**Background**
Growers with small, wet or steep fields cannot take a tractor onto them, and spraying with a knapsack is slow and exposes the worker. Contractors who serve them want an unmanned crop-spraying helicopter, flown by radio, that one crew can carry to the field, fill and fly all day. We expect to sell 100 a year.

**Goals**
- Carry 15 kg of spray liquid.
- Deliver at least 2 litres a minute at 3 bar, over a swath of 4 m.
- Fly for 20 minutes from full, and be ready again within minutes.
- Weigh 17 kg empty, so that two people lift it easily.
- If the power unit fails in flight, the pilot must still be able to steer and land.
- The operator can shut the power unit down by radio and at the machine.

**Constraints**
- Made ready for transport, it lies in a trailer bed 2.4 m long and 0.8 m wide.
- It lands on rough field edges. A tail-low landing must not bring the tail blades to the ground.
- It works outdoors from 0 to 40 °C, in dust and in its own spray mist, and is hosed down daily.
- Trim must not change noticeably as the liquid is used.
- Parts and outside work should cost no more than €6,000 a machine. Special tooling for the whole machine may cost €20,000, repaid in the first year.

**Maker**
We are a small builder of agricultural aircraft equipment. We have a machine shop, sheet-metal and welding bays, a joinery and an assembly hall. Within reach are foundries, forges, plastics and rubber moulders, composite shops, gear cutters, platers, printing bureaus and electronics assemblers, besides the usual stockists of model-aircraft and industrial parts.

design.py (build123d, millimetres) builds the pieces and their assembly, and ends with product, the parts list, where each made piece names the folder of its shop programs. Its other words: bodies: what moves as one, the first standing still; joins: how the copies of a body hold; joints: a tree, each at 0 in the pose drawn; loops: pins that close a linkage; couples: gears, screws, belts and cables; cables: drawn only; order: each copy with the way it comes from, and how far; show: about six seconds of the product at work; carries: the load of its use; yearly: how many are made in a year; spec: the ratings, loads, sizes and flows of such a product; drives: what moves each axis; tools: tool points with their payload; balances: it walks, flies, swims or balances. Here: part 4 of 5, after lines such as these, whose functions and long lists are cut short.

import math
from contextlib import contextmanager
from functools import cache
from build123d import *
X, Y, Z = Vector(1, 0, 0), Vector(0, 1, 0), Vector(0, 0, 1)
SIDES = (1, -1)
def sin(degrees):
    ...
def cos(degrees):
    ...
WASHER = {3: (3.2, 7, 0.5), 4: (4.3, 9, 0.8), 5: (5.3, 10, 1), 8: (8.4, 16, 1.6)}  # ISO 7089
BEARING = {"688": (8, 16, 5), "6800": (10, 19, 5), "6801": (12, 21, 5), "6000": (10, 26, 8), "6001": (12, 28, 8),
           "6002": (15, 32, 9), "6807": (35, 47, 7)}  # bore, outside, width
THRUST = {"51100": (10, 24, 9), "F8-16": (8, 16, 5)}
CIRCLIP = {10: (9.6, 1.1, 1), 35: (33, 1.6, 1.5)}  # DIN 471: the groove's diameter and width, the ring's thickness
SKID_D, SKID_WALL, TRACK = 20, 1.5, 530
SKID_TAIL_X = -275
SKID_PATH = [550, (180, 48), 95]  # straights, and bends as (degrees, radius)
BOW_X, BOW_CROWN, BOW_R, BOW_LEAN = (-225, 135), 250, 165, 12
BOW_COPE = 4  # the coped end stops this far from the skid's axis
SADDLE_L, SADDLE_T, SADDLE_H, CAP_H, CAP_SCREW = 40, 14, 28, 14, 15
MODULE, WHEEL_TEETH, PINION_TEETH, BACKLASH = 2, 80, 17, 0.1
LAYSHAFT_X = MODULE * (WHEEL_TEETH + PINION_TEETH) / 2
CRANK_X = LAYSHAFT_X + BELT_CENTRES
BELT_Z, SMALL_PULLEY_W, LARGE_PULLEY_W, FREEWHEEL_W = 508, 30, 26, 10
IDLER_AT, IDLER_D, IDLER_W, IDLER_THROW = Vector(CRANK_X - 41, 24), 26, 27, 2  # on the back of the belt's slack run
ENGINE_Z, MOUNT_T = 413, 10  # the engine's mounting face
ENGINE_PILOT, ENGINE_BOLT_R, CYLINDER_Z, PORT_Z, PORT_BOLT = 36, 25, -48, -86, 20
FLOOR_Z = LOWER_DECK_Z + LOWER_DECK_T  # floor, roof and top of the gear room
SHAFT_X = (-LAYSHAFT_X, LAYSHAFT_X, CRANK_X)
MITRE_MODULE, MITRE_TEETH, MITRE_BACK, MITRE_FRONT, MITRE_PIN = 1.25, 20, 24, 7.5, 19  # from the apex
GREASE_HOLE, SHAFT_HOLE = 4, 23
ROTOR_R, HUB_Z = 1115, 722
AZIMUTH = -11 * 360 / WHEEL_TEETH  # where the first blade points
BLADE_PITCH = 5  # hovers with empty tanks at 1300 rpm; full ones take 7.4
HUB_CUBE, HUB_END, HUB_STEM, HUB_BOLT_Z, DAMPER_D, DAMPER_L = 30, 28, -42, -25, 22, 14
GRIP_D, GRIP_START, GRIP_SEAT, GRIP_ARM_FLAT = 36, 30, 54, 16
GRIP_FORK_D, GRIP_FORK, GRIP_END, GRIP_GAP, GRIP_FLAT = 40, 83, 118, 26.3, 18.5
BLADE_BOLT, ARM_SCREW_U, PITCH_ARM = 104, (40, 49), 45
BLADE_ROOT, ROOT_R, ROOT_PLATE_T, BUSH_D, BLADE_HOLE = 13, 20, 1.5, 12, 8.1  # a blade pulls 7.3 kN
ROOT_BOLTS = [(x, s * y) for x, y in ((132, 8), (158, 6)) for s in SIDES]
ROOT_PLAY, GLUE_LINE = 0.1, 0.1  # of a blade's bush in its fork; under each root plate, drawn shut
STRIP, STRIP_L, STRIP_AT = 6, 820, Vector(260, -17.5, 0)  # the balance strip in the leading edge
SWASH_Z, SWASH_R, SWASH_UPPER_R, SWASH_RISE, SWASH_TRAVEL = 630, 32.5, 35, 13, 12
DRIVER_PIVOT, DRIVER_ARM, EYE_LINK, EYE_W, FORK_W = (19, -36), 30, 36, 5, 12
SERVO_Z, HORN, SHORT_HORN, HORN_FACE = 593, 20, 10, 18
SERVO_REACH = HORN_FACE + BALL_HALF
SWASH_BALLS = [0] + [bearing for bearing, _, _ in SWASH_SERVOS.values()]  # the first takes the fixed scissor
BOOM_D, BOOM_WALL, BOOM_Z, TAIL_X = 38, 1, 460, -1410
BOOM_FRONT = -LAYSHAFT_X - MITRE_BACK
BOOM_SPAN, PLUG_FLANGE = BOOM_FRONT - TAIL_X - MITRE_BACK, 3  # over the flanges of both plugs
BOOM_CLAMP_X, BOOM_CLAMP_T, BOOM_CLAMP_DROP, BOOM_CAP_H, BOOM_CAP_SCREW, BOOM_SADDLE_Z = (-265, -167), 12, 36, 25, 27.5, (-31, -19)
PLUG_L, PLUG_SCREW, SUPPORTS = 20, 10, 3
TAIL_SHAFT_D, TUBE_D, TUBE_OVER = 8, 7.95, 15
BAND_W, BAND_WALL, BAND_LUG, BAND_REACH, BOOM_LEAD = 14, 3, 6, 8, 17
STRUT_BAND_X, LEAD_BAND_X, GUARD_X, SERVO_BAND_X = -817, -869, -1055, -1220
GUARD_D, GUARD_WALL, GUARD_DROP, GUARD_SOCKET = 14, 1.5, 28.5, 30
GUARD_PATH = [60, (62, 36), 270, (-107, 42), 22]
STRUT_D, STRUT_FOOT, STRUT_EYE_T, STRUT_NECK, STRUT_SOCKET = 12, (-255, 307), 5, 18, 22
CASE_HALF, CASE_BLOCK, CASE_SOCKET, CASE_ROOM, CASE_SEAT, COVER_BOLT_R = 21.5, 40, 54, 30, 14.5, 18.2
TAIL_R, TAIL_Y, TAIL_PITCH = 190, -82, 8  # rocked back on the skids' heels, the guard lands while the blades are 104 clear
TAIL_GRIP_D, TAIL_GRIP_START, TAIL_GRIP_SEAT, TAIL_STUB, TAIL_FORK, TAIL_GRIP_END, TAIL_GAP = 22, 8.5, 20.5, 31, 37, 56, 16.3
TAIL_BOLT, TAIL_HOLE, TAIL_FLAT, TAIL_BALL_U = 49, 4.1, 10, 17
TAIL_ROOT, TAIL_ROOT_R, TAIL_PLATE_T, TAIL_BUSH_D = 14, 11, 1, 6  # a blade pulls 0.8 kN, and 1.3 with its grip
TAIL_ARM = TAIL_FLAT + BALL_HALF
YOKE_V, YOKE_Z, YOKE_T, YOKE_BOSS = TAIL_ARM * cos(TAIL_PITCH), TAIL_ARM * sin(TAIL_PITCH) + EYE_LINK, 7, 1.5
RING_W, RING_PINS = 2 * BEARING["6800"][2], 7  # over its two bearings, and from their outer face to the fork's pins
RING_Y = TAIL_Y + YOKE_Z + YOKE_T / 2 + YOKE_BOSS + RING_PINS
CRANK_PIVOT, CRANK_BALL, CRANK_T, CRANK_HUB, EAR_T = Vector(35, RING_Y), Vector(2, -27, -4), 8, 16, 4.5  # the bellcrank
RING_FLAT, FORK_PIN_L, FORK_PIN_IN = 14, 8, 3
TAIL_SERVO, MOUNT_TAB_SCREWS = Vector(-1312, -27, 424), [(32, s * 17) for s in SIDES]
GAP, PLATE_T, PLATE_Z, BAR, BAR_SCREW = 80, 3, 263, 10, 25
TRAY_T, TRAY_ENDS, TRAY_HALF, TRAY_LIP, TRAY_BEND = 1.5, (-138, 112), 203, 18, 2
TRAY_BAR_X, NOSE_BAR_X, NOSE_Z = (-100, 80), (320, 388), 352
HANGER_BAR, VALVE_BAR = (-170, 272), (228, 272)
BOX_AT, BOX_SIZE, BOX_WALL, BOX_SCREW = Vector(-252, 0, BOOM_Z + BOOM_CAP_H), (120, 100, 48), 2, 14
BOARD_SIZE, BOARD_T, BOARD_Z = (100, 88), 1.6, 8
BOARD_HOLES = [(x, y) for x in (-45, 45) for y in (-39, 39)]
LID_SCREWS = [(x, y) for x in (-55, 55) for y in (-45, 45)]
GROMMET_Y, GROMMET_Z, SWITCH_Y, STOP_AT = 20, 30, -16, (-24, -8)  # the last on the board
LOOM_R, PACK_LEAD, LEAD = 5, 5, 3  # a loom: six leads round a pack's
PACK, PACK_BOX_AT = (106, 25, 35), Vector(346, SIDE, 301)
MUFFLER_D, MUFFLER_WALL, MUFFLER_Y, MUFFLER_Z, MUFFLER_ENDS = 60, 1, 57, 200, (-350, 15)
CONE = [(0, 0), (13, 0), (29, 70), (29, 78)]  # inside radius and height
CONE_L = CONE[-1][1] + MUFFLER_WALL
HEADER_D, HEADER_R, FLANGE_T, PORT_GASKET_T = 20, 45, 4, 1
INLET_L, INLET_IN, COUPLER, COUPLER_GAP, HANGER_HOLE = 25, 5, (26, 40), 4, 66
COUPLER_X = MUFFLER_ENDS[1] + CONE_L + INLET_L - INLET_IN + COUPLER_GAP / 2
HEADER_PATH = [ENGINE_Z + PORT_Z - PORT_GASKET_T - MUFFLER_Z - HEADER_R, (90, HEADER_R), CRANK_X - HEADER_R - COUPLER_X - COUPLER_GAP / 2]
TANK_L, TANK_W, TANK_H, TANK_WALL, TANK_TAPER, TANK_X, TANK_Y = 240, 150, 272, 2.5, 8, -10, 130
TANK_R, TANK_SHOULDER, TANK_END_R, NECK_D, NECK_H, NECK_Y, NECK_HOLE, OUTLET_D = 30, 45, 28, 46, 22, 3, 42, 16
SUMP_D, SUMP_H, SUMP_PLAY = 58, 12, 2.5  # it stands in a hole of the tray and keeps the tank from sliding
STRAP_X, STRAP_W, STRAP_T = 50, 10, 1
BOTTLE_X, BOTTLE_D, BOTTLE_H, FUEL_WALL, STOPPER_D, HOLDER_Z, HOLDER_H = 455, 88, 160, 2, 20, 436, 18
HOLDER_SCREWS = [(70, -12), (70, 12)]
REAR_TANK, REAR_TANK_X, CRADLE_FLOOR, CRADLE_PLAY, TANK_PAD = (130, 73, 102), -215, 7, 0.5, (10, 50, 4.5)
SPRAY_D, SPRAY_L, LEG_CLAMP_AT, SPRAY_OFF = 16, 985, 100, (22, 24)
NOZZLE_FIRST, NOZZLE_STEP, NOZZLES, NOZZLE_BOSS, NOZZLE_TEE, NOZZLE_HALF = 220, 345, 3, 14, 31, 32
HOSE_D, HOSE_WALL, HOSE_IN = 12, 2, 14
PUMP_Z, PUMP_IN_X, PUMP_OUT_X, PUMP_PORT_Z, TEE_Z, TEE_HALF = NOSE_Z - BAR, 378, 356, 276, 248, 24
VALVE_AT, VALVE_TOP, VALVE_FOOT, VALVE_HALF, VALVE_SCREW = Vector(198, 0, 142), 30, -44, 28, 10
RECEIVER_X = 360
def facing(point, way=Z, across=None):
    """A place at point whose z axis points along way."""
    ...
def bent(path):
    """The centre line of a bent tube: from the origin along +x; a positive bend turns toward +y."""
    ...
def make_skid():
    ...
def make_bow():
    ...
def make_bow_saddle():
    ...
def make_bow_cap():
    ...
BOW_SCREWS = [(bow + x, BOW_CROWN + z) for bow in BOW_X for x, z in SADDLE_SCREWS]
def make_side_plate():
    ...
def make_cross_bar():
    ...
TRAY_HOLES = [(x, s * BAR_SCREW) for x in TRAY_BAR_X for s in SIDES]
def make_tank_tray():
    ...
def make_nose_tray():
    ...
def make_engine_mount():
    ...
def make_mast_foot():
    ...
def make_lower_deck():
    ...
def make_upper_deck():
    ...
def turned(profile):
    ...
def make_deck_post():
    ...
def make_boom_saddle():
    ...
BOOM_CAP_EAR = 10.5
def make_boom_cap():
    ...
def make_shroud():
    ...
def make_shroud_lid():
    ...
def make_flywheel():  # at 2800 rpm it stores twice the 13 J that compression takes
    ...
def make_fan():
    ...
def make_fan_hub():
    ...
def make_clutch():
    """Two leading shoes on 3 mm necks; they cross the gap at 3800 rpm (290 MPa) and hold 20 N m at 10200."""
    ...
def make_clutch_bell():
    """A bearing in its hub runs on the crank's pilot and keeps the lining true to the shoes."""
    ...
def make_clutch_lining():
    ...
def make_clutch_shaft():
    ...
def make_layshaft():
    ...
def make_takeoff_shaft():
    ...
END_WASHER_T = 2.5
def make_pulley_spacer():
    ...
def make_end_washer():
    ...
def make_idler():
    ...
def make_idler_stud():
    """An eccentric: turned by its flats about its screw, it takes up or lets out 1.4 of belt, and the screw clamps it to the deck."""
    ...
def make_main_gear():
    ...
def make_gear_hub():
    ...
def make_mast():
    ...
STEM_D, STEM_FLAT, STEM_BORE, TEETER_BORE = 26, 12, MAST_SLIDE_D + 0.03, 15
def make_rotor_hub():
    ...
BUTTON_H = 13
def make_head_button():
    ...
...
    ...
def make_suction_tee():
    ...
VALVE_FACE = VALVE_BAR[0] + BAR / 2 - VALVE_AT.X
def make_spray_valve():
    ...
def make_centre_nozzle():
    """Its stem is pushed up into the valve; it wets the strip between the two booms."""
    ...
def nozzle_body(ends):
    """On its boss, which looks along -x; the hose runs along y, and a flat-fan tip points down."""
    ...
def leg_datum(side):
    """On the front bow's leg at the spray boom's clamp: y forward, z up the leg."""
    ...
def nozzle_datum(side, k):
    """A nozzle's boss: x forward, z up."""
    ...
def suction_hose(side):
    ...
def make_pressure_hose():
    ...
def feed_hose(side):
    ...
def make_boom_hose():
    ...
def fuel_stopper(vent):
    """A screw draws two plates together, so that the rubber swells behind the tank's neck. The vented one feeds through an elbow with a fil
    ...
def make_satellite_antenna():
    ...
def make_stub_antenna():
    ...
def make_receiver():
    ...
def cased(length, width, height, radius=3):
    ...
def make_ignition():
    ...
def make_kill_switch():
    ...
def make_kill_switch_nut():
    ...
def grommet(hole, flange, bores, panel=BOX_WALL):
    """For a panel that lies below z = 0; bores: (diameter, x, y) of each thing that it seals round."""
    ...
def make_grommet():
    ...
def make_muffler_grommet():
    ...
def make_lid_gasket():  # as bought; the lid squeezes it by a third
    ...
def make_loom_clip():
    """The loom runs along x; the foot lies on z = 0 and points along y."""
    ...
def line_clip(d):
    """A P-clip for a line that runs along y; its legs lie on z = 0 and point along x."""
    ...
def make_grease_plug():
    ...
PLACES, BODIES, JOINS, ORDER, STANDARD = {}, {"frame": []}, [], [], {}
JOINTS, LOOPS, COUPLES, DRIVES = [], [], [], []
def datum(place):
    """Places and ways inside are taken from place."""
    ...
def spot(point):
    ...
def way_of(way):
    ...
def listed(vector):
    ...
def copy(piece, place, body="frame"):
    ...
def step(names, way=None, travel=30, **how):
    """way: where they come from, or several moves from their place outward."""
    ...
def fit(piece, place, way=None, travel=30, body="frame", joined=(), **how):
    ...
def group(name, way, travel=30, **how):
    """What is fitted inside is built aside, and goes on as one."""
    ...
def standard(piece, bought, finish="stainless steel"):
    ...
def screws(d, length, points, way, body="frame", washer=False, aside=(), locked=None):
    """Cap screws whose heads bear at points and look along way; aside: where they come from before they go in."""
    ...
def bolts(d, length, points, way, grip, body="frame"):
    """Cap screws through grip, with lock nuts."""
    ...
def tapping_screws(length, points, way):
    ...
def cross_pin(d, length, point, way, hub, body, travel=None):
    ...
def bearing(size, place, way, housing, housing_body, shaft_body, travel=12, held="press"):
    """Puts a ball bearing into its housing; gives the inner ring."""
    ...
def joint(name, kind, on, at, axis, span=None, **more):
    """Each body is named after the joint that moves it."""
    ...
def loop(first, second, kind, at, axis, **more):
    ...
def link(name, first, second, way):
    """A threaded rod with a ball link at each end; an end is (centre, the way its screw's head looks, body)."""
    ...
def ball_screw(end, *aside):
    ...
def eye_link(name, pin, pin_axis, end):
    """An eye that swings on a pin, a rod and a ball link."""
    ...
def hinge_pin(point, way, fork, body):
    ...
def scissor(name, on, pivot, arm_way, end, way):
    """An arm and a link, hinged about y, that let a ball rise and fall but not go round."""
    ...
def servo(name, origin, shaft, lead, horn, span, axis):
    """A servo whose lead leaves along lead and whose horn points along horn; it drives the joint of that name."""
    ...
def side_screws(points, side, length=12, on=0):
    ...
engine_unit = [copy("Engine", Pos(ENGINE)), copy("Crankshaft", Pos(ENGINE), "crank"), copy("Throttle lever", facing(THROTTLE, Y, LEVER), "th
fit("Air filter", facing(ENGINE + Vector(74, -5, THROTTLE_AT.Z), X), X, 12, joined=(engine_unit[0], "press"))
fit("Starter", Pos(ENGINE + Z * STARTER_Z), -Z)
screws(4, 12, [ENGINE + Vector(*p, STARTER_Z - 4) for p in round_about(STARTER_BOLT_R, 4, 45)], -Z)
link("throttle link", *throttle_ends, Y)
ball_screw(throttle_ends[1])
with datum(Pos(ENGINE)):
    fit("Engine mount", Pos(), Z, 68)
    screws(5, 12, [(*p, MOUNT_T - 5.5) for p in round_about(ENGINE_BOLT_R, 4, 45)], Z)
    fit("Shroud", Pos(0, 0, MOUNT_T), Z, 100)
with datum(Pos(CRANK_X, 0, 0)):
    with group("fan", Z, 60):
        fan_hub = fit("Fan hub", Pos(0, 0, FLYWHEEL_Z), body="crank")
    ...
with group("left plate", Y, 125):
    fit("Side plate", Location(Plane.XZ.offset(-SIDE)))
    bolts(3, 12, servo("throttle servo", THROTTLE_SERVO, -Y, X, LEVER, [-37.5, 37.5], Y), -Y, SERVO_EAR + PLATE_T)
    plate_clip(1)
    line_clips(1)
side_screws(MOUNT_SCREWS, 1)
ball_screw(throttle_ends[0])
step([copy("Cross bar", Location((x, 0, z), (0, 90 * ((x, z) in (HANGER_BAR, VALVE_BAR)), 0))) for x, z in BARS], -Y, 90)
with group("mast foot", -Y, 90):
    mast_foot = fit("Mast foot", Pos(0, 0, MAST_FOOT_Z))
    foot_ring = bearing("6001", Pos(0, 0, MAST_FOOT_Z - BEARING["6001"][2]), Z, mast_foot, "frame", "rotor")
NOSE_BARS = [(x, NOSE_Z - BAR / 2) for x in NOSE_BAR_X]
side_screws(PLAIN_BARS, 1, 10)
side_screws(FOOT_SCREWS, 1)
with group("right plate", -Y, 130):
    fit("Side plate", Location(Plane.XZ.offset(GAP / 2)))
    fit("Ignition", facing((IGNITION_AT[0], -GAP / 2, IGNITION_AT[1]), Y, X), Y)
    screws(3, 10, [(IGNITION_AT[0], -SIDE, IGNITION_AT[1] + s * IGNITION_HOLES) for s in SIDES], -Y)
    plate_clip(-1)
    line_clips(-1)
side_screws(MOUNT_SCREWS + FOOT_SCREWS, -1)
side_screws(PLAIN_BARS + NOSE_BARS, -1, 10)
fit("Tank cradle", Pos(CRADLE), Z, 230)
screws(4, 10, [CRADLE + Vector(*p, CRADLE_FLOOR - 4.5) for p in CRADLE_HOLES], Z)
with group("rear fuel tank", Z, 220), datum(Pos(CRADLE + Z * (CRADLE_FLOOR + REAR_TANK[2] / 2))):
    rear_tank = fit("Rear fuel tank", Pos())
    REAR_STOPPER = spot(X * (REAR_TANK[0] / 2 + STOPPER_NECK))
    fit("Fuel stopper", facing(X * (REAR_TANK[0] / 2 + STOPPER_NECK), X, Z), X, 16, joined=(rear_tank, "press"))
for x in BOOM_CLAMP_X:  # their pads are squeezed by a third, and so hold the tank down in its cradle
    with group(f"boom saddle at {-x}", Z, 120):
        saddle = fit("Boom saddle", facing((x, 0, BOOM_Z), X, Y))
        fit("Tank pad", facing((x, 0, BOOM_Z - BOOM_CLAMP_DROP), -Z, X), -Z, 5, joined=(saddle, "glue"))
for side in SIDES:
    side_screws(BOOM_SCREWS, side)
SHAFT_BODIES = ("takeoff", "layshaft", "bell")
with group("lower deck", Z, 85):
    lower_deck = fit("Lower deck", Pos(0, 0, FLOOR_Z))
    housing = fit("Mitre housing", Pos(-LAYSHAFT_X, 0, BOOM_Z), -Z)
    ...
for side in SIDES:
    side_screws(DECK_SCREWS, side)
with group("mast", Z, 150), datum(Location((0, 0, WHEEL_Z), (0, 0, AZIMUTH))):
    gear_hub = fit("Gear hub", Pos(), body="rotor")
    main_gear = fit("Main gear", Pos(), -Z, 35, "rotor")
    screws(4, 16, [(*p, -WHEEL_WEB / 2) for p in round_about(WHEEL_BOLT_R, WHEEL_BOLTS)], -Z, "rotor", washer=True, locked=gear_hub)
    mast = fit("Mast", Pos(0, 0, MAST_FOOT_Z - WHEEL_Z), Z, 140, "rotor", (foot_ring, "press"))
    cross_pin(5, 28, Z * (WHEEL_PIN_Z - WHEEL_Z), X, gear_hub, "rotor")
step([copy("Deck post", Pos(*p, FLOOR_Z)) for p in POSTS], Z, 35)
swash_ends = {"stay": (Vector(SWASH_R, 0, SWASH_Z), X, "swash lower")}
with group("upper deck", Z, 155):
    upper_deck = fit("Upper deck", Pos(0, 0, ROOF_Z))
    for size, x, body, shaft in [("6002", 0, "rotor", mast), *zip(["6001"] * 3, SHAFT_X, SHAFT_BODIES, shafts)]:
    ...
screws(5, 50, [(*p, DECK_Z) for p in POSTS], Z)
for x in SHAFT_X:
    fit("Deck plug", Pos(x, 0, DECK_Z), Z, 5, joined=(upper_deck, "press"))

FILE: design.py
for body, x in zip((*SHAFT_BODIES, "crank"), (*SHAFT_X, CRANK_X)):
    joint(body, "hinge", "frame", (x, 0, ENGINE_Z if body == "crank" else FLOOR_Z), Z)
joint("freewheel", "hinge", "layshaft", (LAYSHAFT_X, 0, BELT_Z), Z, holds_by=sprags)
joint("idler", "hinge", "frame", IDLER_AT + Z * BELT_Z, Z)
COUPLES += [{"follows": "layshaft", "drive": "rotor", "ratio": WHEEL_TEETH / PINION_TEETH, "between": [shafts[1], main_gear]},
            {"follows": "takeoff", "drive": "rotor", "ratio": WHEEL_TEETH / PINION_TEETH, "between": [shafts[0], main_gear]},
            {"follows": "bell", "drive": "layshaft", "between": [small_pulley, large_pulley], "belt": belt},
            {"follows": "idler", "drive": "bell", "between": [idler, small_pulley], "belt": belt, "crossed": True},
            # The engine drives. The shoes are drawn at rest, clear of the lining, and coupled as at flying speed, when their own mass presses them
            {"follows": "crank", "drive": "bell", "ratio": 1, "between": [clutch, lining], "friction": True}]
DRIVES.append({"joint": "rotor", "by": engine_unit[:2], "rated": 33, "peak": 41, "speed": 7800})  # 4.5 and 5.6 N m at 10200 rpm through 7.84 : 1, less 6%

# ---- landing gear
step([copy("Bow saddle", facing((x, side * GAP / 2, BOW_CROWN), -Y * side, X * side)) for x in BOW_X for side in SIDES], -Z, 30)
for side in SIDES:
    side_screws(BOW_SCREWS, side)
with group("tank tray", -Z, 60):
    tank_tray = fit("Tank tray", Pos(0, 0, PLATE_Z))
    pad = fit("Damping pad", Pos(TANK_X, 0, PLATE_Z), Z, joined=(tank_tray, "glue"))
    fit("Autopilot", Pos(TANK_X, 0, PLATE_Z + 6), Z, joined=(pad, "glue"))
screws(4, 10, [(*p, PLATE_Z - TRAY_T) for p in TRAY_HOLES], -Z)
with group("landing gear", -Z, 40):
    up, bows = Vector(0, sin(BOW_LEAN), cos(BOW_LEAN)), []
    skid_places = [facing((SKID_TAIL_X, side * TRACK / 2, SKID_D / 2), -Y, X) for side in SIDES]
    skids = [fit("Skid", skid_places[0])]
    for x in BOW_X:  # TIG welded
        bows.append(fit("Bow", facing(Vector(x, -TRACK / 2, SKID_D / 2) + up * BOW_COPE, -X, up), Z, 20, joined=(skids[0], "weld")))
    skids.append(fit("Skid", skid_places[1], -up, 20, joined=(bows[0], "weld", bows[1], "weld")))
    for skid, place in zip(skids, skid_places):
        for end in (Vector(), bent(SKID_PATH) @ 1):
            with datum(place):
                fit("Skid plug", facing(end, -X), -X, 12, joined=(skid, "press"))
for x, bow in zip(BOW_X, bows):
    for side in SIDES:
        fit("Bow cap", facing((x, side * GAP / 2, BOW_CROWN), -Y * side, X * side), -Z, 20, joined=(bow, "clamp"))
        screws(4, 25, [(x + s * CAP_SCREW, side * (GAP - SADDLE_T) / 2, BOW_CROWN - CAP_H) for s in SIDES], -Z)


def grip_on_spindle(name, hub_body, piece, sizes, start, thrust_seat, shaft):
    """A grip with its bearings, pushed over its spindle from +x; the leading edge is on -y. Gives the outboard bearing's end."""
    inboard, thrust, shim, outboard = sizes
    shim_at = thrust_seat + THRUST[thrust][2]
    with group(name, X, 50):
        grip = fit(piece, facing((0, 0, 0), X, Z), body=name)
        inner = bearing(inboard, facing(X * start, X), -X, grip, name, hub_body)
        housing, washer = (copy(f"Thrust bearing {thrust} {half}", facing(X * thrust_seat, X), body) for half, body in (("cage", name), ("washer", hub_body)))
        step([housing, washer], X, 70)
        fit(f"Shim {BEARING[inboard][0]}", facing(X * shim_at, X), X, 60, hub_body)
        bearing(outboard, facing(X * (shim_at + shim), X), X, grip, name, hub_body, 60)
    JOINS.append([inner, shaft, "press"])
    return shim_at + shim + BEARING[outboard][2]


# ---- swashplate and head
with datum(Pos(0, 0, SWASH_Z)):
    with group("swashplate", Z, 100):
        swash_lower = fit("Swash lower", Pos(), body="swash lower")
        swash_ring = bearing("6807", Pos(0, 0, -SWASH_BEARING[2] / 2), Z, swash_lower, "swash lower", "swash upper", held="glue")
        fit("Swash retainer", Pos(0, 0, SWASH_BEARING[2] / 2), Z, 5, "swash lower")
        screws(3, 8, [(*p, SWASH_BEARING[2] / 2 + RETAINER_T) for p in RETAINER_SCREWS], Z, "swash lower")
        swash_upper = fit("Swash upper", Rot(0, 0, AZIMUTH), Z, 20, "swash upper", (swash_ring, "glue"))
        swash_seat = copy("Swash ball seat", Pos(), "swash upper")
        step([swash_seat, copy("Swash ball", Pos(), "swash ball")], -Z, 20)
        JOINS.append([swash_seat, swash_upper, "press"])
        fit("Swash spacer", Pos(0, 0, SWASH_CLIP_Z), -Z, 8, "swash upper")
        fit("Circlip 35", Pos(0, 0, SWASH_CLIP_Z - CIRCLIP[35][2]), -Z, 6, "swash upper", (swash_upper, "snap"))
    joint("swash ball", "slide", "rotor", (0, 0, 0), Z, [-SWASH_TRAVEL, SWASH_TRAVEL])  # it is free to turn on the mast too
    joint("swash upper", "ball", "swash ball", (0, 0, 0), Z, {"tilt": [-14.5, 14.5], "lean": [-14.5, 14.5], "turn": [-6, 6]})
    joint("swash lower", "hinge", "swash upper", (0, 0, 0), Z)
for end in swash_ends.values():
    ball_screw(end, end[1] * 20, Z * 60)
HEAD = Location((0, 0, HUB_Z), (0, 0, AZIMUTH))
GRIPS = [(f"blade {k + 1}", Rot(0, 0, 180 * k)) for k in range(2)]
FEATHER = Rot(-BLADE_PITCH, 0, 0)
with datum(HEAD):
    with group("rotor head", Z, 35):
        hub = fit("Rotor hub", Pos(), body="rotor")
        dampers = [fit("Damper", facing(X * s * (HUB_END - DAMPER_L), X * s), X * s, 16, "rotor", (hub, "press")) for s in SIDES]
        spindle = fit("Spindle", facing((0, 0, 0), X), X, 105, "rotor", (dampers[0], "press", dampers[1], "press"))
        for name, turn in GRIPS:
            with datum(turn * FEATHER):
                fit("Grip spacer", facing(X * HUB_END, X), X, 46, "rotor")
                end = grip_on_spindle(name, "rotor", "Blade grip", ("6800", "51100", 1, "6000"), GRIP_START, GRIP_SEAT, spindle)
                fit("End washer", facing(X * end, X), X, 48, "rotor")
                screws(6, 16, [X * (end + END_WASHER_T)], X, "rotor", locked=spindle)
                fit("Pitch arm", Pos(), -Y, 10, name)
                screws(4, 12, [(u, -GRIP_ARM_FLAT - ARM_FOOT, 0) for u in ARM_SCREW_U], -Y, name)
                joint(name, "hinge", "rotor", X * GRIP_SEAT, -X, [-16, 16])
    bolts(5, 35, [(0, STEM_FLAT, HUB_BOLT_Z)], Y, 2 * STEM_FLAT, "rotor")
    fit("Head button", Pos(0, 0, HUB_CUBE / 2), Z, 10, "rotor")
    screws(5, 20, [Z * (HUB_CUBE / 2 + BUTTON_H)], Z, "rotor", locked=hub)
    RISE = SWASH_Z + SWASH_RISE - HUB_Z
    for name, turn in GRIPS:
        with datum(turn):
            ends = ((Vector(0, -SWASH_UPPER_R, RISE), -X, "swash upper"), ((FEATHER * Pos(0, -PITCH_ARM, 0)).position, -X, name))
            link(f"{name} link", *ends, -X)
            for end in ends:
                ball_screw(end, -Y * 50)
    # the scissor that turns the upper ring
    pivot, end = Vector(DRIVER_PIVOT[0], 0, DRIVER_PIVOT[1]), (Vector(SWASH_UPPER_R, 0, RISE), -Y, "swash upper")
    reach = end[0] - pivot
    spread = math.degrees(math.acos((DRIVER_ARM ** 2 + reach.length ** 2 - EYE_LINK ** 2) / (2 * DRIVER_ARM * reach.length)))
    arm_way = reach.normalized().rotate(Axis.Y, -spread)
    scissor("driver", "rotor", pivot, arm_way, end, X)
    ball_screw(end)

# ---- tail boom, drive and rotor
TAIL = Vector(TAIL_X, 0, BOOM_Z)
TUBE_ACROSS = Z.rotate(Axis.X, 180 / MITRE_TEETH)  # a gap of each tube gear faces its mate
SERVO_OUT = TAIL_SERVO - Y * SERVO_REACH


def on_boom(x, way=X, across=-Z):
    return facing((x, 0, BOOM_Z), way, across)


def band_bolt(x, lugs, across):
    bolts(4, 20, [Vector(x, 0, BOOM_Z) + lugs * (BOOM_D / 2 + BAND_REACH) + across * BAND_LUG], across, 2 * BAND_LUG)


with group("tail", [-X * 37, Z * 30, -X * 200]):
    boom = fit("Tail boom", on_boom(BOOM_FRONT - PLUG_FLANGE, -X, Y))
    with group("torque tube", -X, BOOM_SPAN + 20):  # it slides in and out with its supports
        torque_tube = fit("Torque tube", on_boom(BOOM_FRONT + TUBE_OVER, -X, TUBE_ACROSS), body="torque tube")
        for k in range(1, SUPPORTS + 1):
            with group(f"support {k}", -X, BOOM_SPAN):
                place = on_boom(BOOM_FRONT - round(k * BOOM_SPAN / (SUPPORTS + 1)), -X)
                support = fit("Shaft support", place)
                fit(standard("O-ring", "ORING {}x{}".format(*O_RING), "black rubber"), place * Pos(0, 0, SUPPORT_GROOVE[1] + SUPPORT_GROOVE[2] / 2), X, 6, joined=(support, "snap", boom, "press"))
                JOINS.append([bearing("688", place, X, support, "frame", "torque tube"), torque_tube, "glue"])
    tube_mitres = []
    for apex, out in ((-LAYSHAFT_X, X), (TAIL_X, -X)):
        place = on_boom(apex - out.X * MITRE_BACK, -out, Y)
        with group(f"plug {len(tube_mitres) + 1}", out, 38):
            plug = fit("Boom plug", place)
            JOINS.append([bearing("688", place, out, plug, "frame", "torque tube"), torque_tube, "glue"])
        tube_mitres.append(fit("Mitre gear", on_boom(apex, -out, TUBE_ACROSS), out, 18, "torque tube"))
        cross_pin(2.5, 16, (apex - out.X * MITRE_PIN, 0, BOOM_Z), TUBE_ACROSS, tube_mitres[-1], "torque tube")
    for piece, x in (("Boom band", STRUT_BAND_X), ("Boom band", LEAD_BAND_X), ("Guard clamp", GUARD_X)):
        fit(piece, on_boom(x), -X, x - TAIL_X + 10, joined=(boom, "clamp"))
    with group("tail servo", -X, 215):
        fit("Tail servo mount", on_boom(SERVO_BAND_X), joined=(boom, "clamp"))
        bolts(3, 14, servo("tail servo", TAIL_SERVO, -Y, -X, Z, [-20, 20], Y), -Y, SERVO_EAR + SERVO_MOUNT_T)
    band_bolt(LEAD_BAND_X, -Z, -Y)
    band_bolt(GUARD_X, Y, Z)
    band_bolt(SERVO_BAND_X, Y, Z)
    with group("tail guard", -X, 34), datum(facing((GUARD_X + GUARD_SOCKET / 2, 0, BOOM_Z - GUARD_DROP), -Y, -X)):
        guard, guard_line = fit("Tail guard", Pos()), bent(GUARD_PATH)
        fit("Guard plug", facing(guard_line @ 1, guard_line % 1), guard_line % 1, 12, joined=(guard, "press"))
    bolts(3, 25, [(GUARD_X, -10, BOOM_Z - GUARD_DROP)], -Y, 20)
    with datum(Pos(TAIL)):
        with group("tail case", -X, 52):
            tail_case = fit("Tail case", Pos())
            case_ring = bearing("688", facing(-Y * CASE_SEAT, -Y), Y, tail_case, "frame", "tail rotor", 45)
        for side in SIDES:
            screws(4, 12, [(MITRE_BACK + PLUG_SCREW, side * CASE_HALF, 0)], Y * side)
        screws(3, 10, [(*p, -CASE_HALF - SERVO_SHELF_T) for p in MOUNT_TAB_SCREWS], -Z)
        with group("tail shaft", Y, 116):
            tail_shaft = fit("Tail shaft", facing((0, 0, 0), Y, X), body="tail rotor", joined=(case_ring, "press"))
            tail_mitre = fit("Mitre gear", facing((0, 0, 0), Y, X), Y, 24, "tail rotor")
            cross_pin(2.5, 16, Y * MITRE_PIN, X, tail_mitre, "tail rotor")
            fit("Tail spacer", facing(-Y * CASE_SEAT, Y), -Y, 102, "tail rotor")
        with group("tail cover", Y, 12):
            cover = fit("Tail cover", facing(Y * CASE_HALF, Y, X))
            JOINS.append([bearing("688", facing(Y * MITRE_BACK, Y), -Y, cover, "frame", "tail rotor"), tail_shaft, "press"])
        screws(3, 10, [(x, CASE_HALF + COVER_T, z) for x, z in COVER_SCREWS], Y)
        joint("torque tube", "hinge", "frame", X * MITRE_BACK, X)
        joint("tail rotor", "hinge", "frame", -Y * CASE_SEAT, -Y)
        with group("bellcrank", -Y, 12):
            bellcrank = fit("Bellcrank", Pos(CRANK_PIVOT), body="bellcrank")
            fit("Bellcrank bush", Pos(CRANK_PIVOT - Z * CRANK_HUB / 2), -Z, 18)
        screws(3, 25, [CRANK_PIVOT - Z * (CRANK_HUB / 2 + EAR_T)], -Z)
        ends = ((SERVO_OUT + Z * SHORT_HORN - TAIL, -Y, "tail servo"), (CRANK_PIVOT + CRANK_BALL, -Y, "bellcrank"))
        link("tail pushrod", *ends, -Y)
        for end in ends:
            ball_screw(end)
        with datum(facing(Y * TAIL_Y, Y, X)):  # z toward the case, the way the rotor pushes
            ring_z = RING_Y - TAIL_Y
            with group("pitch slider", -Z, 65):
                with group("pitch ring", None):
                    ring = fit("Pitch ring", Pos(0, 0, ring_z), body="pitch ring")
                    slider_rings = [bearing("6800", Pos(0, 0, ring_z - RING_PINS + z), -Z, ring, "pitch ring", "pitch slider") for z in (RING_W / 2, 0)]
                slider = fit("Pitch slider", Pos(0, 0, YOKE_Z - YOKE_T / 2 - SLIDER_NOSE), Z, 24, "pitch slider", (slider_rings[0], "press", slider_rings[1], "press"))
                yoke = fit("Pitch yoke", Pos(0, 0, YOKE_Z), -Z, 17, "pitch slider", (slider, "glue"))
                fit("Circlip 10", Pos(0, 0, YOKE_Z - YOKE_T / 2 - CIRCLIP[10][2]), -Z, 4, "pitch slider", (slider, "snap"))
            for s in SIDES:
                fit(standard("Dowel 3x8", "ISO2338 3x8"), facing((0, s * (RING_FLAT - FORK_PIN_IN), ring_z), Y * s), Y * s, 10, "bellcrank", (bellcrank, "press"))
            joint("pitch slider", "slide", "tail rotor", Z * YOKE_Z, Z, [-4.5, 4.5])
            joint("pitch ring", "hinge", "pitch slider", Z * ring_z, Z)
            TAIL_GRIPS = [(f"tail blade {k + 1}", Rot(0, 0, 180 * k)) for k in range(2)]
            TAIL_FEATHER = Rot(-TAIL_PITCH, 0, 0)
            with group("tail hub", -Z, 22):
                tail_hub = fit("Tail hub", facing((0, 0, 0), X, Z), body="tail rotor")
                for name, turn in TAIL_GRIPS:
                    with datum(turn * TAIL_FEATHER):
                        end = grip_on_spindle(name, "tail rotor", "Tail grip", ("688", "F8-16", 0.5, "688"), TAIL_GRIP_START, TAIL_GRIP_SEAT, tail_hub)
                        screws(5, 12, [X * end], X, "tail rotor", washer=True, locked=tail_hub)
                        joint(name, "hinge", "tail rotor", X * TAIL_GRIP_SEAT, -X, [-18, 20])
                        with group(f"{name} itself", X, 22):
                            tail_blade = fit("Tail blade", Pos(), body=name)
                            for z in (TAIL_ROOT / 2, -TAIL_ROOT / 2 - TAIL_PLATE_T):
                                fit("Tail root plate", Pos(0, 0, z), Z * z, 5, name, (tail_blade, "glue"))
                            fit("Tail root bush", Pos(TAIL_BOLT, 0, (ROOT_PLAY - TAIL_GAP) / 2), Z, 18, name, (tail_blade, "glue"))
                        bolts(4, 30, [(TAIL_BOLT, 0, TAIL_FLAT)], Z, 2 * TAIL_FLAT, name)
            cross_pin(2.5, 16, (0, 0, 0), Y, tail_hub, "tail rotor")
            for name, turn in TAIL_GRIPS:
                with datum(turn):
                    lead = (TAIL_FEATHER * Pos(0, -1, 0)).position
                    pin, end = Vector(TAIL_BALL_U, -YOKE_V, YOKE_Z), (X * TAIL_BALL_U + lead * TAIL_ARM, lead, name)
                    with group(f"{name} link", -Y, 14):
                        eye_link(f"{name} link", pin, X, end)
                    hinge_pin(pin, X, yoke, "pitch slider")
                    ball_screw(end)
                    joint(f"{name} link", "hinge", "pitch slider", pin, X, [-3, 3])
        joint("bellcrank", "hinge", "frame", CRANK_PIVOT, Z, [-7.5, 7.5])
        loop("pitch ring", "bellcrank", "slot", (0, RING_Y, RING_FLAT - FORK_PIN_IN / 2), Z, along=[1, 0, 0])

COUPLES += [{"follows": "torque tube", "drive": "takeoff", "ratio": 1, "between": [tube_mitres[0], takeoff_mitre]},
            {"follows": "tail rotor", "drive": "torque tube", "ratio": 1, "between": [tail_mitre, tube_mitres[1]]}]
for side in SIDES:  # these key the boom and its plug in the housing
    screws(4, 12, [(BOOM_FRONT - PLUG_SCREW, side * CASE_HALF, BOOM_Z)], Y * side)
for x in BOOM_CLAMP_X:
    fit("Boom cap", facing((x, 0, BOOM_Z), X, Y), [Z * 28, -X * 45, Z * 100], joined=(boom, "clamp"))
    screws(4, 20, [(x, s * BOOM_CAP_SCREW, BOOM_Z + BOOM_CAP_EAR) for s in SIDES], Z)
for side in SIDES:
    top, bottom = (Vector(p.X, side * p.Y, p.Z) for p in (STRUT_TOP, STRUT_BOTTOM))
    along = (bottom - top).normalized()
    flat = Vector(along.X, 0, along.Z).normalized()
    with group(f"strut {side + 2}", Y * side, 30):
        strut = fit("Strut", facing((top + bottom - along * STRUT_L) / 2, along))
        for eye, s in ((top, 1), (bottom, -1)):
            fit("Strut end", facing(eye, Y * side * s, flat * s), -along * s, 25, joined=(strut, "glue"))
    side_screws([STRUT_FOOT], side, 16, STRUT_EYE_T)
bolts(4, 30, [(STRUT_TOP.X, -BAND_LUG - STRUT_EYE_T, STRUT_TOP.Z)], -Y, 2 * (BAND_LUG + STRUT_EYE_T))

# ---- exhaust: each can rests in a silicone grommet, and a PTFE coupler keeps the engine's shake from it
hanger_x = HANGER_BAR[0] + BAR / 2
with group("muffler hanger", -Z, 130):
    hanger = fit("Muffler hanger", facing((hanger_x, 0, HANGER_BAR[1]), X, Y))
    liners = [fit("Muffler grommet", facing((hanger_x + PLATE_T, side * MUFFLER_Y, MUFFLER_Z), X), X, 8, joined=(hanger, "snap")) for side in SIDES]
screws(4, 12, [(hanger_x + PLATE_T, s * BAR_SCREW, HANGER_BAR[1]) for s in SIDES], X)
for side, liner in zip(SIDES, liners):  # TIG welded
    rear, front = MUFFLER_ENDS
    with datum(Pos(0, side * MUFFLER_Y, MUFFLER_Z)):
        with group(f"muffler {side + 2}", X, 330):
            can = fit("Muffler tube", facing(X * rear, X), joined=(liner, "press"))
            fit("Muffler baffle", facing(X * (rear + 6), X), -X, 10, joined=(can, "weld"))
            cones = [fit("Muffler cone", facing(X * end + out * CONE[-1][1], -out), out, 10, joined=(can, "weld")) for end, out in ((rear, -X), (front, X))]
            fit("Tail pipe", facing(X * (rear - CONE_L), -X), -X, 6, joined=(cones[0], "weld"))
            inlet = fit("Muffler inlet", facing(X * (front + CONE_L - INLET_IN), X), X, 8, joined=(cones[1], "weld"))
        with group(f"coupler {side + 2}", X, 22):
            coupler = fit("Exhaust coupler", facing(X * (COUPLER_X - COUPLER[1] / 2), X), joined=(inlet, "press"))
            for s in SIDES:
                fit("Coupler clip", facing(X * (COUPLER_X + s * 11), X, -Z), X * s, 16, joined=(coupler, "clamp"))
        top = Vector(CRANK_X, 0, HEADER_PATH[0] + HEADER_R)
        with group(f"header {side + 2}", X, 20):
            header = fit("Header", facing(top, Y, -Z), joined=(coupler, "press"))
            fit("Header flange", Pos(top - Z * FLANGE_T), Z, 6, joined=(header, "weld"))
        fit("Port gasket", Pos(top), Y * side, 30)
        step([copy(standard("Flange bolt", "ISO4017 M5x12"), facing(top + X * s * PORT_BOLT - Z * FLANGE_T, -Z)) for s in SIDES], -Z, 13)

# ---- nose: batteries, tray, pump, front fuel tank, receiver
with group("batteries", Y, 40), datum(Pos(PACK_BOX_AT)):
    battery_box = fit("Battery box", Pos())
    for p in DOOR_SCREWS:
        fit(standard("Insert M3", "INSERT M3x5", "brass"), facing((PACK_BOX[0], *p), X), X, 7, joined=(battery_box, "press"))
    for pack, z in zip(("Battery 12 V", "Battery 7.4 V"), PACK_Z):
        fit(pack, Pos(0, PACK_BOX[1] / 2, z - PACK[2] / 2), X, 110)
    fit("Battery door", Location(Plane.YZ.offset(PACK_BOX[0])), X)
    screws(3, 8, [(PACK_BOX[0] + PACK_WALL, *p) for p in DOOR_SCREWS], X)
side_screws(NOSE_BARS, 1, 14, 3)
fit("Nose tray", Pos(0, 0, NOSE_Z), Z)
nose_screws = [Vector(x, s * BAR_SCREW, NOSE_Z + PLATE_T) for x in NOSE_BAR_X for s in SIDES]
screws(4, 25, nose_screws, Z)
with group("pump", -Z, 90):
    pump = fit("Pump", Pos(0, 0, PUMP_Z))
    tee = fit("Suction tee", Pos(PUMP_IN_X, 0, TEE_Z), -Z, 16, joined=(pump, "press"))
step([copy("Nut M4", facing((p.X, p.Y, PUMP_Z - PUMP_FOOT), -Z)) for p in nose_screws], -Z, 10)
holder = fit("Tank holder", Pos(BOTTLE_X, 0, HOLDER_Z), X, 70)
screws(4, 16, [(CRANK_X + x, y, ENGINE_Z + MOUNT_T + 6) for x, y in HOLDER_SCREWS], Z, aside=[Z * 12, X * 70])
with group("front fuel tank", Z, 100):
    bottle = fit("Front fuel tank", Pos(BOTTLE_X, 0, NOSE_Z + PLATE_T), joined=(holder, "clamp"))
    FRONT_STOPPER = Vector(BOTTLE_X, 0, NOSE_Z + PLATE_T + BOTTLE_H + STOPPER_NECK)
    fit("Vented fuel stopper", Pos(FRONT_STOPPER), Z, 18, joined=(bottle, "press"))
bolts(4, 20, [(BOTTLE_X + BOTTLE_D / 2 + BAND_REACH, -BAND_LUG, HOLDER_Z)], -Y, 2 * BAND_LUG)
fit("Receiver", Pos(RECEIVER_X, 0, HOLDER_Z + HOLDER_TOP), Z, joined=(holder, "glue"))

# ---- spray system; hoses and the tee's stem are held by the collets of push-in fittings and listed as pressed
bracket_x = VALVE_AT.X + VALVE_FACE
with group("valve", [X * 8, -Z * 190]):
    fit("Valve bracket", facing((bracket_x, 0, VALVE_BAR[1]), X, Y))
    valve = fit("Spray valve", Pos(VALVE_AT), -X)
    fit("Centre nozzle", Pos(VALVE_AT + Z * VALVE_FOOT), -Z, 16, joined=(valve, "press"))
    screws(4, 12, [(bracket_x + PLATE_T, s * VALVE_SCREW, VALVE_AT.Z) for s in SIDES], X)
screws(4, 12, [(bracket_x + PLATE_T, s * BAR_SCREW, VALVE_BAR[1]) for s in SIDES], X)
fit("Pressure hose", Pos(), in_place="threaded", joined=(pump, "press", valve, "press"))
tanks = []
for side, hand in zip(SIDES, ("left", "right")):
    tank_place = Location((TANK_X, side * TANK_Y, PLATE_Z), (0, 0, 90 - 90 * side))
    with datum(tank_place):
        tipped = {"at": listed(spot(Y * (TRAY_HALF - TANK_Y))), "axis": listed(way_of(-X)), "angle": 17}  # leaning outward, its sump clears the tray
        with group(f"{hand} tank", Y, 150, turn=tipped):
            tanks.append(fit("Spray tank", Pos()))
            fit("Filler neck", Pos(0, NECK_Y, TANK_H), Z, 8, joined=(tanks[-1], "weld"))
            fit("Tank cap", Pos(0, NECK_Y, TANK_H + NECK_H), Z, 18)
        for x in (-STRAP_X, STRAP_X):
            fit("Tank strap", Pos(x, 0, 0), in_place="tied", joined=(tanks[-1], "tie", tank_tray, "tie"))
    outlet = fit("Tank outlet", Pos(TANK_X, side * TANK_Y, PLATE_Z - SUMP_H), -Z, 12, joined=(tanks[-1], "snap"))
    fit(f"Suction hose {hand}", Pos(), in_place="threaded", joined=(outlet, "press", tee, "press"))
    with datum(leg_datum(side)):
        fit("Leg clamp", Pos(), [Y * 11, -X * side * 70])
        fit("Bow cap", Pos(0, 0, -SADDLE_T / 2), -Y, 20, joined=(bows[1], "clamp"))
        screws(4, 25, [(s * CAP_SCREW, -CAP_H, 0) for s in SIDES], -Y)
        out, root = -X * side, Vector(0, *SPRAY_OFF)
        spray_boom = fit("Spray boom", facing(root - out * SADDLE_L / 2, out, Z), out, 45)
        screws(4, 25, [root + Z * (SPRAY_D / 2 + 3)], Z)
        for k in range(NOZZLES):
            fit("Nozzle band", facing(root + out * (NOZZLE_FIRST + k * NOZZLE_STEP), out, -Z), out, SPRAY_L - NOZZLE_FIRST - k * NOZZLE_STEP, joined=(spray_boom, "clamp"))
        for way, reach in ((out, SPRAY_L - SADDLE_L / 2), (-out, SADDLE_L / 2)):
            fit("Boom end plug", facing(root + way * reach, way), way, 12, joined=(spray_boom, "press"))
    feeder = valve
    for k in range(NOZZLES):
        with datum(nozzle_datum(side, k)):
            nozzle = fit("Nozzle" if k < NOZZLES - 1 else f"End nozzle {hand}", Pos(), X, 10)
            screws(4, 20, [-X * 2 * BAND_LUG], -X)
            if k:
                fit("Boom hose", facing((NOZZLE_BOSS, -side * (NOZZLE_HALF - HOSE_IN), NOZZLE_TEE), -Y * side), in_place="threaded", joined=(feeder, "press", nozzle, "press"))
        if not k:
            fit(f"Feed hose {hand}", Pos(), in_place="threaded", joined=(feeder, "press", nozzle, "press"))
        feeder = nozzle

# ---- control box
with datum(Pos(BOX_AT)):
    box = fit("Control box", Pos(), Z, 60)
    screws(3, 8, [(*p, BOX_WALL) for p in BOX_HOLES], Z)
    board = fit("Power board", Pos(0, 0, BOARD_Z), Z, 45)
    tapping_screws(6.5, [(*p, BOARD_Z + BOARD_T) for p in BOARD_HOLES], Z)
    fit("Stop receiver", Pos(*STOP_AT, BOARD_Z + BOARD_T), Z, 45, joined=(board, "glue"))  # its pins are soldered too
    for s in SIDES:
        fit("Grommet", facing((BOX_SIZE[0] / 2, s * GROMMET_Y, GROMMET_Z), X, Y), -X, 8, joined=(box, "snap"))
    fit("Small grommet", facing((-BOX_SIZE[0] / 2, *TAIL_GROMMET), -X), -X, 8, joined=(box, "snap"))
    switch = [copy(piece, facing((-BOX_SIZE[0] / 2, SWITCH_Y, GROMMET_Z), -X, Y)) for piece in ("Kill switch", "Kill switch nut")]
    step(switch[:1], X, 20)
    step(switch[1:], -X, 18)
    fit("Lid gasket", Pos(0, 0, BOX_SIZE[2] - GASKET_T), Z, 8, joined=(box, "glue"))
    fit("Control box lid", Pos(0, 0, BOX_SIZE[2]), Z, 8)
    tapping_screws(9.5, [(*p, BOX_SIZE[2] + LID_T) for p in LID_SCREWS], Z)

# ---- main blades; plates, bush and strip are bonded to bare wood with epoxy, and each pair is matched in mass and centre of mass
for name, turn in GRIPS:
    with datum(HEAD * turn * FEATHER):
        with group(f"{name} itself", X, 38):
            main_blade = fit("Main blade", Pos(), body=name)
            for z in (BLADE_ROOT / 2, -ROOT_STACK / 2):
                fit("Root plate", Pos(0, 0, z), Z * z, 5, name, (main_blade, "glue"))
            bolts(4, 25, [(*p, ROOT_STACK / 2) for p in ROOT_BOLTS], Z, ROOT_STACK, name)
            bush = fit("Root bush", Pos(BLADE_BOLT, 0, (ROOT_PLAY - GRIP_GAP) / 2), Z, 24, name, (main_blade, "glue"))
            for s in SIDES:
                fit("Root spacer", facing((BLADE_BOLT, 0, s * ROOT_STACK / 2), Z * s), Z * s, 7, name, (bush, "glue"))
            fit("Balance strip", facing(STRIP_AT, X, Y), -Z, 12, name, (main_blade, "glue"))
            fit("Groove filler", Pos(), body=name, joined=(main_blade, "glue"), in_place="poured")
        fit("Blade bolt", Pos(BLADE_BOLT, 0, GRIP_FLAT), Z, 51, name)  # the blade swings on it against friction and folds; drawn fast
        fit(standard("Washer M8", "ISO7089 M8"), facing((BLADE_BOLT, 0, -GRIP_FLAT), -Z), -Z, 15, name)
        fit(standard("Nut M8", "ISO10511 M8"), facing((BLADE_BOLT, 0, -GRIP_FLAT - WASHER[8][2]), -Z), -Z, 13, name)


def copies(piece, shape):
    return [place * shape for place in PLACES[piece]]


if __name__ == "__main__":
    assembly = Compound(children=[
        *copies("Engine mount", make_engine_mount()),  # Engine mount
        *copies("Shroud", make_shroud()),  # Shroud
        *copies("Fan hub", make_fan_hub()),  # Fan hub
        *copies("Flywheel", make_flywheel()),  # Flywheel
        *copies("Fan", make_fan()),  # Fan
        *copies("Clutch", make_clutch()),  # Clutch
        *copies("Shroud lid", make_shroud_lid()),  # Shroud lid
        *copies("Side plate", make_side_plate()),  # Side plate
        *copies("Cross bar", make_cross_bar()),  # Cross bar
        *copies("Mast foot", make_mast_foot()),  # Mast foot
        *copies("Tank cradle", make_tank_cradle()),  # Tank cradle
        *copies("Rear fuel tank", make_rear_fuel_tank()),  # Rear fuel tank
        *copies("Boom saddle", make_boom_saddle()),  # Boom saddle
        *copies("Lower deck", make_lower_deck()),  # Lower deck
        *copies("Mitre housing", make_mitre_housing()),  # Mitre housing
        *copies("Takeoff shaft", make_takeoff_shaft()),  # Takeoff shaft
        *copies("Layshaft", make_layshaft()),  # Layshaft
        *copies("Clutch shaft", make_clutch_shaft()),  # Clutch shaft
        *copies("Pulley spacer", make_pulley_spacer()),  # Pulley spacer
        *copies("End washer", make_end_washer()),  # End washer
        *copies("Clutch bell", make_clutch_bell()),  # Clutch bell
        *copies("Clutch lining", make_clutch_lining()),  # Clutch lining
        *copies("Idler", make_idler()),  # Idler
        *copies("Idler stud", make_idler_stud()),  # Idler stud
        *copies("Gear hub", make_gear_hub()),  # Gear hub
        *copies("Main gear", make_main_gear()),  # Main gear
        *copies("Mast", make_mast()),  # Mast
        *copies("Deck post", make_deck_post()),  # Deck post
        *copies("Upper deck", make_upper_deck()),  # Upper deck
        *copies("Scissor post", make_scissor_post()),  # Scissor post
        *copies("Link eye", make_link_eye()),  # Link eye
        *copies("Scissor arm", make_scissor_arm()),  # Scissor arm
        *copies("Servo bracket", make_servo_bracket()),  # Servo bracket
        *copies("Bow saddle", make_bow_saddle()),  # Bow saddle
        *copies("Tank tray", make_tank_tray()),  # Tank tray
        *copies("Skid", make_skid()),  # Skid
        *copies("Bow", make_bow()),  # Bow
        *copies("Bow cap", make_bow_cap()),  # Bow cap
        *copies("Swash lower", make_swash_lower()),  # Swash lower
        *copies("Swash retainer", make_swash_retainer()),  # Swash retainer
        *copies("Swash upper", make_swash_upper()),  # Swash upper
        *copies("Swash spacer", make_swash_spacer()),  # Swash spacer
        *copies("Rotor hub", make_rotor_hub()),  # Rotor hub
        *copies("Damper", make_damper()),  # Damper
        *copies("Spindle", make_spindle()),  # Spindle
        *copies("Grip spacer", make_grip_spacer()),  # Grip spacer
        *copies("Blade grip", make_blade_grip()),  # Blade grip
        *copies("Pitch arm", make_pitch_arm()),  # Pitch arm
        *copies("Head button", make_head_button()),  # Head button
        *copies("Tail boom", make_tail_boom()),  # Tail boom
        *copies("Torque tube", make_torque_tube()),  # Torque tube
        *copies("Shaft support", make_shaft_support()),  # Shaft support
        *copies("Boom plug", make_boom_plug()),  # Boom plug
        *copies("Boom band", make_boom_band()),  # Boom band
        *copies("Guard clamp", make_guard_clamp()),  # Guard clamp
        *copies("Tail servo mount", make_tail_servo_mount()),  # Tail servo mount
        *copies("Tail guard", make_tail_guard()),  # Tail guard
        *copies("Tail case", make_tail_case()),  # Tail case
        *copies("Tail shaft", make_tail_shaft()),  # Tail shaft
        *copies("Tail spacer", make_tail_spacer()),  # Tail spacer
        *copies("Tail cover", make_tail_cover()),  # Tail cover
        *copies("Bellcrank", make_bellcrank()),  # Bellcrank
        *copies("Bellcrank bush", make_bellcrank_bush()),  # Bellcrank bush
        *copies("Pitch ring", make_pitch_ring()),  # Pitch ring
        *copies("Pitch slider", make_pitch_slider()),  # Pitch slider
        *copies("Pitch yoke", make_pitch_yoke()),  # Pitch yoke
        *copies("Tail hub", make_tail_hub()),  # Tail hub
        *copies("Tail grip", make_tail_grip()),  # Tail grip
        *copies("Tail blade", make_tail_blade()),  # Tail blade
        *copies("Tail root plate", make_tail_root_plate()),  # Tail root plate
        *copies("Tail root bush", make_tail_root_bush()),  # Tail root bush
        *copies("Boom cap", make_boom_cap()),  # Boom cap
        *copies("Strut", make_strut()),  # Strut
        *copies("Strut end", make_strut_end()),  # Strut end
        *copies("Muffler hanger", make_muffler_hanger()),  # Muffler hanger
        *copies("Muffler tube", make_muffler_tube()),  # Muffler tube
        *copies("Muffler baffle", make_muffler_baffle()),  # Muffler baffle
        *copies("Muffler cone", make_muffler_cone()),  # Muffler cone
        *copies("Tail pipe", make_tail_pipe()),  # Tail pipe
        *copies("Muffler inlet", make_muffler_inlet()),  # Muffler inlet
        *copies("Header", make_header()),  # Header
        *copies("Header flange", make_header_flange()),  # Header flange
        *copies("Battery box", make_battery_box()),  # Battery box
        *copies("Battery door", make_battery_door()),  # Battery door
        *copies("Nose tray", make_nose_tray()),  # Nose tray
        *copies("Tank holder", make_tank_holder()),  # Tank holder
        *copies("Front fuel tank", make_front_fuel_tank()),  # Front fuel tank
        *copies("Valve bracket", make_valve_bracket()),  # Valve bracket
        *copies("Spray tank", make_spray_tank()),  # Spray tank
        *copies("Leg clamp", make_leg_clamp()),  # Leg clamp
        *copies("Spray boom", make_spray_boom()),  # Spray boom
        *copies("Nozzle band", make_nozzle_band()),  # Nozzle band
        *copies("Control box", make_control_box()),  # Control box
        *copies("Power board", make_power_board()),  # Power board
        *copies("Control box lid", make_control_box_lid()),  # Control box lid
        *copies("Main blade", make_main_blade()),  # Main blade
        *copies("Root plate", make_root_plate()),  # Root plate
        *copies("Root bush", make_root_bush()),  # Root bush
        *copies("Root spacer", make_root_spacer()),  # Root spacer
        *copies("Balance strip", make_balance_strip()),  # Balance strip
        *copies("Engine", make_engine()),  # Engine
        *copies("Crankshaft", make_crankshaft()),  # Crankshaft
        *copies("Throttle lever", make_throttle_lever()),  # Throttle lever
        *copies("Air filter", make_air_filter()),  # Air filter
        *copies("Starter", make_starter()),  # Starter
        *copies("Ball link", make_ball_link()),  # Ball link
        *copies("Link ball", make_link_ball()),  # Link ball
        *copies("Hall sensor", make_hall_sensor()),  # Hall sensor
        *copies("Servo", make_servo()),  # Servo
        *copies("Servo horn", make_servo_horn()),  # Servo horn
        *copies("Loom clip", make_loom_clip()),  # Loom clip
        *copies("Line clip 7", line_clip(7)),  # Line clip 7
        *copies("Ignition", make_ignition()),  # Ignition
        *copies("Line clip 4", line_clip(4)),  # Line clip 4
        *copies("Fuel stopper", fuel_stopper(10)),  # Fuel stopper
        *copies("Tank pad", cased(*TANK_PAD, 1)),  # Tank pad
        *copies("Mitre gear", make_mitre_gear()),  # Mitre gear
        *copies("Grease plug", make_grease_plug()),  # Grease plug
        *copies("Housing plug", blanking_plug(CASE_ROOM, 6, tight=0.6)),  # Housing plug
        *copies("Large pulley", make_large_pulley()),  # Large pulley
        *copies("Freewheel", make_freewheel()),  # Freewheel
        *copies("Freewheel inner", make_freewheel_inner()),  # Freewheel inner
        *copies("Small pulley", make_small_pulley()),  # Small pulley
        *copies("Belt", make_belt()),  # Belt
        *copies("Satellite antenna", make_satellite_antenna()),  # Satellite antenna
        *copies("Stub antenna", make_stub_antenna()),  # Stub antenna
        *copies("Deck plug", blanking_plug(SHAFT_HOLE, 2.5)),  # Deck plug
        *copies("Damping pad", cased(60, 40, 6)),  # Damping pad
        *copies("Autopilot", cased(70, 44, 16)),  # Autopilot
        *copies("Skid plug", tube_plug(SKID_D, SKID_WALL)),  # Skid plug
        *copies("Swash ball seat", make_swash_ball_seat()),  # Swash ball seat
        *copies("Swash ball", make_swash_ball()),  # Swash ball
        *copies("Circlip 35", circlip(35)),  # Circlip 35
        *copies("Thrust bearing 51100 cage", thrust_half("51100", shaft_side=False)),  # Thrust bearing 51100 cage
        *copies("Thrust bearing 51100 washer", thrust_half("51100", shaft_side=True)),  # Thrust bearing 51100 washer
        *copies("Shim 10", ring_of(10, 14, 1)),  # Shim 10
        *copies("Guard plug", tube_plug(GUARD_D, GUARD_WALL)),  # Guard plug
        *copies("Circlip 10", circlip(10)),  # Circlip 10
        *copies("Thrust bearing F8-16 cage", thrust_half("F8-16", shaft_side=False)),  # Thrust bearing F8-16 cage
        *copies("Thrust bearing F8-16 washer", thrust_half("F8-16", shaft_side=True)),  # Thrust bearing F8-16 washer
        *copies("Shim 8", ring_of(8, 10, 0.5)),  # Shim 8
        *copies("Muffler grommet", make_muffler_grommet()),  # Muffler grommet
        *copies("Exhaust coupler", make_exhaust_coupler()),  # Exhaust coupler
        *copies("Coupler clip", make_coupler_clip()),  # Coupler clip
        *copies("Port gasket", make_port_gasket()),  # Port gasket
        *copies("Battery 12 V", cased(*PACK)),  # Battery 12 V
        *copies("Battery 7.4 V", cased(*PACK)),  # Battery 7.4 V
        *copies("Pump", make_pump()),  # Pump
        *copies("Suction tee", make_suction_tee()),  # Suction tee
        *copies("Vented fuel stopper", fuel_stopper(58)),  # Vented fuel stopper
        *copies("Receiver", make_receiver()),  # Receiver
        *copies("Spray valve", make_spray_valve()),  # Spray valve
        *copies("Centre nozzle", make_centre_nozzle()),  # Centre nozzle
        *copies("Pressure hose", make_pressure_hose()),  # Pressure hose
        *copies("Filler neck", make_filler_neck()),  # Filler neck
        *copies("Tank cap", make_tank_cap()),  # Tank cap
        *copies("Tank strap", make_tank_strap()),  # Tank strap
        *copies("Tank outlet", make_tank_outlet()),  # Tank outlet
        *copies("Suction hose left", suction_hose(1)),  # Suction hose left
        *copies("Boom end plug", tube_plug(SPRAY_D, 1)),  # Boom end plug
        *copies("Nozzle", nozzle_body(SIDES)),  # Nozzle
        *copies("Feed hose left", feed_hose(1)),  # Feed hose left
        *copies("Boom hose", make_boom_hose()),  # Boom hose
        *copies("End nozzle left", nozzle_body([-1])),  # End nozzle left
        *copies("Suction hose right", suction_hose(-1)),  # Suction hose right
        *copies("Feed hose right", feed_hose(-1)),  # Feed hose right
        *copies("End nozzle right", nozzle_body([1])),  # End nozzle right
        *copies("Stop receiver", cased(30, 20, 8)),  # Stop receiver
        *copies("Grommet", make_grommet()),  # Grommet
        *copies("Small grommet", grommet(12, 16, [(LEAD, 0, 0)])),  # Small grommet
        *copies("Kill switch", make_kill_switch()),  # Kill switch
        *copies("Kill switch nut", make_kill_switch_nut()),  # Kill switch nut
        *copies("Lid gasket", make_lid_gasket()),  # Lid gasket
        *copies("Groove filler", make_groove_filler()),  # Groove filler
        *copies("Blade bolt", cap_screw(8, 50)),  # Blade bolt
        *copies("Bearing 6000 inner", bearing_ring("6000", outer=False)),  # Bearing 6000 inner
        *copies("Bearing 6000 outer", bearing_ring("6000", outer=True)),  # Bearing 6000 outer
        *copies("Bearing 6001 inner", bearing_ring("6001", outer=False)),  # Bearing 6001 inner
        *copies("Bearing 6001 outer", bearing_ring("6001", outer=True)),  # Bearing 6001 outer
        *copies("Bearing 6002 inner", bearing_ring("6002", outer=False)),  # Bearing 6002 inner
        *copies("Bearing 6002 outer", bearing_ring("6002", outer=True)),  # Bearing 6002 outer
        *copies("Bearing 6800 inner", bearing_ring("6800", outer=False)),  # Bearing 6800 inner
        *copies("Bearing 6800 outer", bearing_ring("6800", outer=True)),  # Bearing 6800 outer
        *copies("Bearing 6801 inner", bearing_ring("6801", outer=False)),  # Bearing 6801 inner
        *copies("Bearing 6801 outer", bearing_ring("6801", outer=True)),  # Bearing 6801 outer
        *copies("Bearing 6807 inner", bearing_ring("6807", outer=False)),  # Bearing 6807 inner
        *copies("Bearing 6807 outer", bearing_ring("6807", outer=True)),  # Bearing 6807 outer
        *copies("Bearing 688 inner", bearing_ring("688", outer=False)),  # Bearing 688 inner
        *copies("Bearing 688 outer", bearing_ring("688", outer=True)),  # Bearing 688 outer
        *copies("Dowel 3x12", dowel(3, 12)),  # Dowel 3x12
        *copies("Dowel 3x8", dowel(3, 8)),  # Dowel 3x8
        *copies("Flange bolt", make_flange_bolt()),  # Flange bolt
        *copies("Insert M3", make_insert()),  # Insert M3
        *copies("Link rod 20", threaded_rod(20)),  # Link rod 20
        *copies("Link rod 26", threaded_rod(26)),  # Link rod 26
        *copies("Link rod 49", threaded_rod(49)),  # Link rod 49
        *copies("Link rod 67", threaded_rod(67)),  # Link rod 67
        *copies("Magnet", turned(([(4, 0), (4, 2)],))),  # Magnet
        *copies("Nut M3", lock_nut(3)),  # Nut M3
        *copies("Nut M4", lock_nut(4)),  # Nut M4
        *copies("Nut M5", lock_nut(5)),  # Nut M5
        *copies("Nut M8", lock_nut(8)),  # Nut M8
        *copies("O-ring", make_o_ring()),  # O-ring
        *copies("Screw M3x10", cap_screw(3, 10)),  # Screw M3x10
        *copies("Screw M3x12", cap_screw(3, 12)),  # Screw M3x12
        *copies("Screw M3x14", cap_screw(3, 14)),  # Screw M3x14
        *copies("Screw M3x20", cap_screw(3, 20)),  # Screw M3x20
        *copies("Screw M3x25", cap_screw(3, 25)),  # Screw M3x25
        *copies("Screw M3x8", cap_screw(3, 8)),  # Screw M3x8
        *copies("Screw M4x10", cap_screw(4, 10)),  # Screw M4x10
        *copies("Screw M4x12", cap_screw(4, 12)),  # Screw M4x12
        *copies("Screw M4x14", cap_screw(4, 14)),  # Screw M4x14
        *copies("Screw M4x16", cap_screw(4, 16)),  # Screw M4x16
        *copies("Screw M4x20", cap_screw(4, 20)),  # Screw M4x20
        *copies("Screw M4x25", cap_screw(4, 25)),  # Screw M4x25
        *copies("Screw M4x30", cap_screw(4, 30)),  # Screw M4x30
        *copies("Screw M4x40", cap_screw(4, 40)),  # Screw M4x40
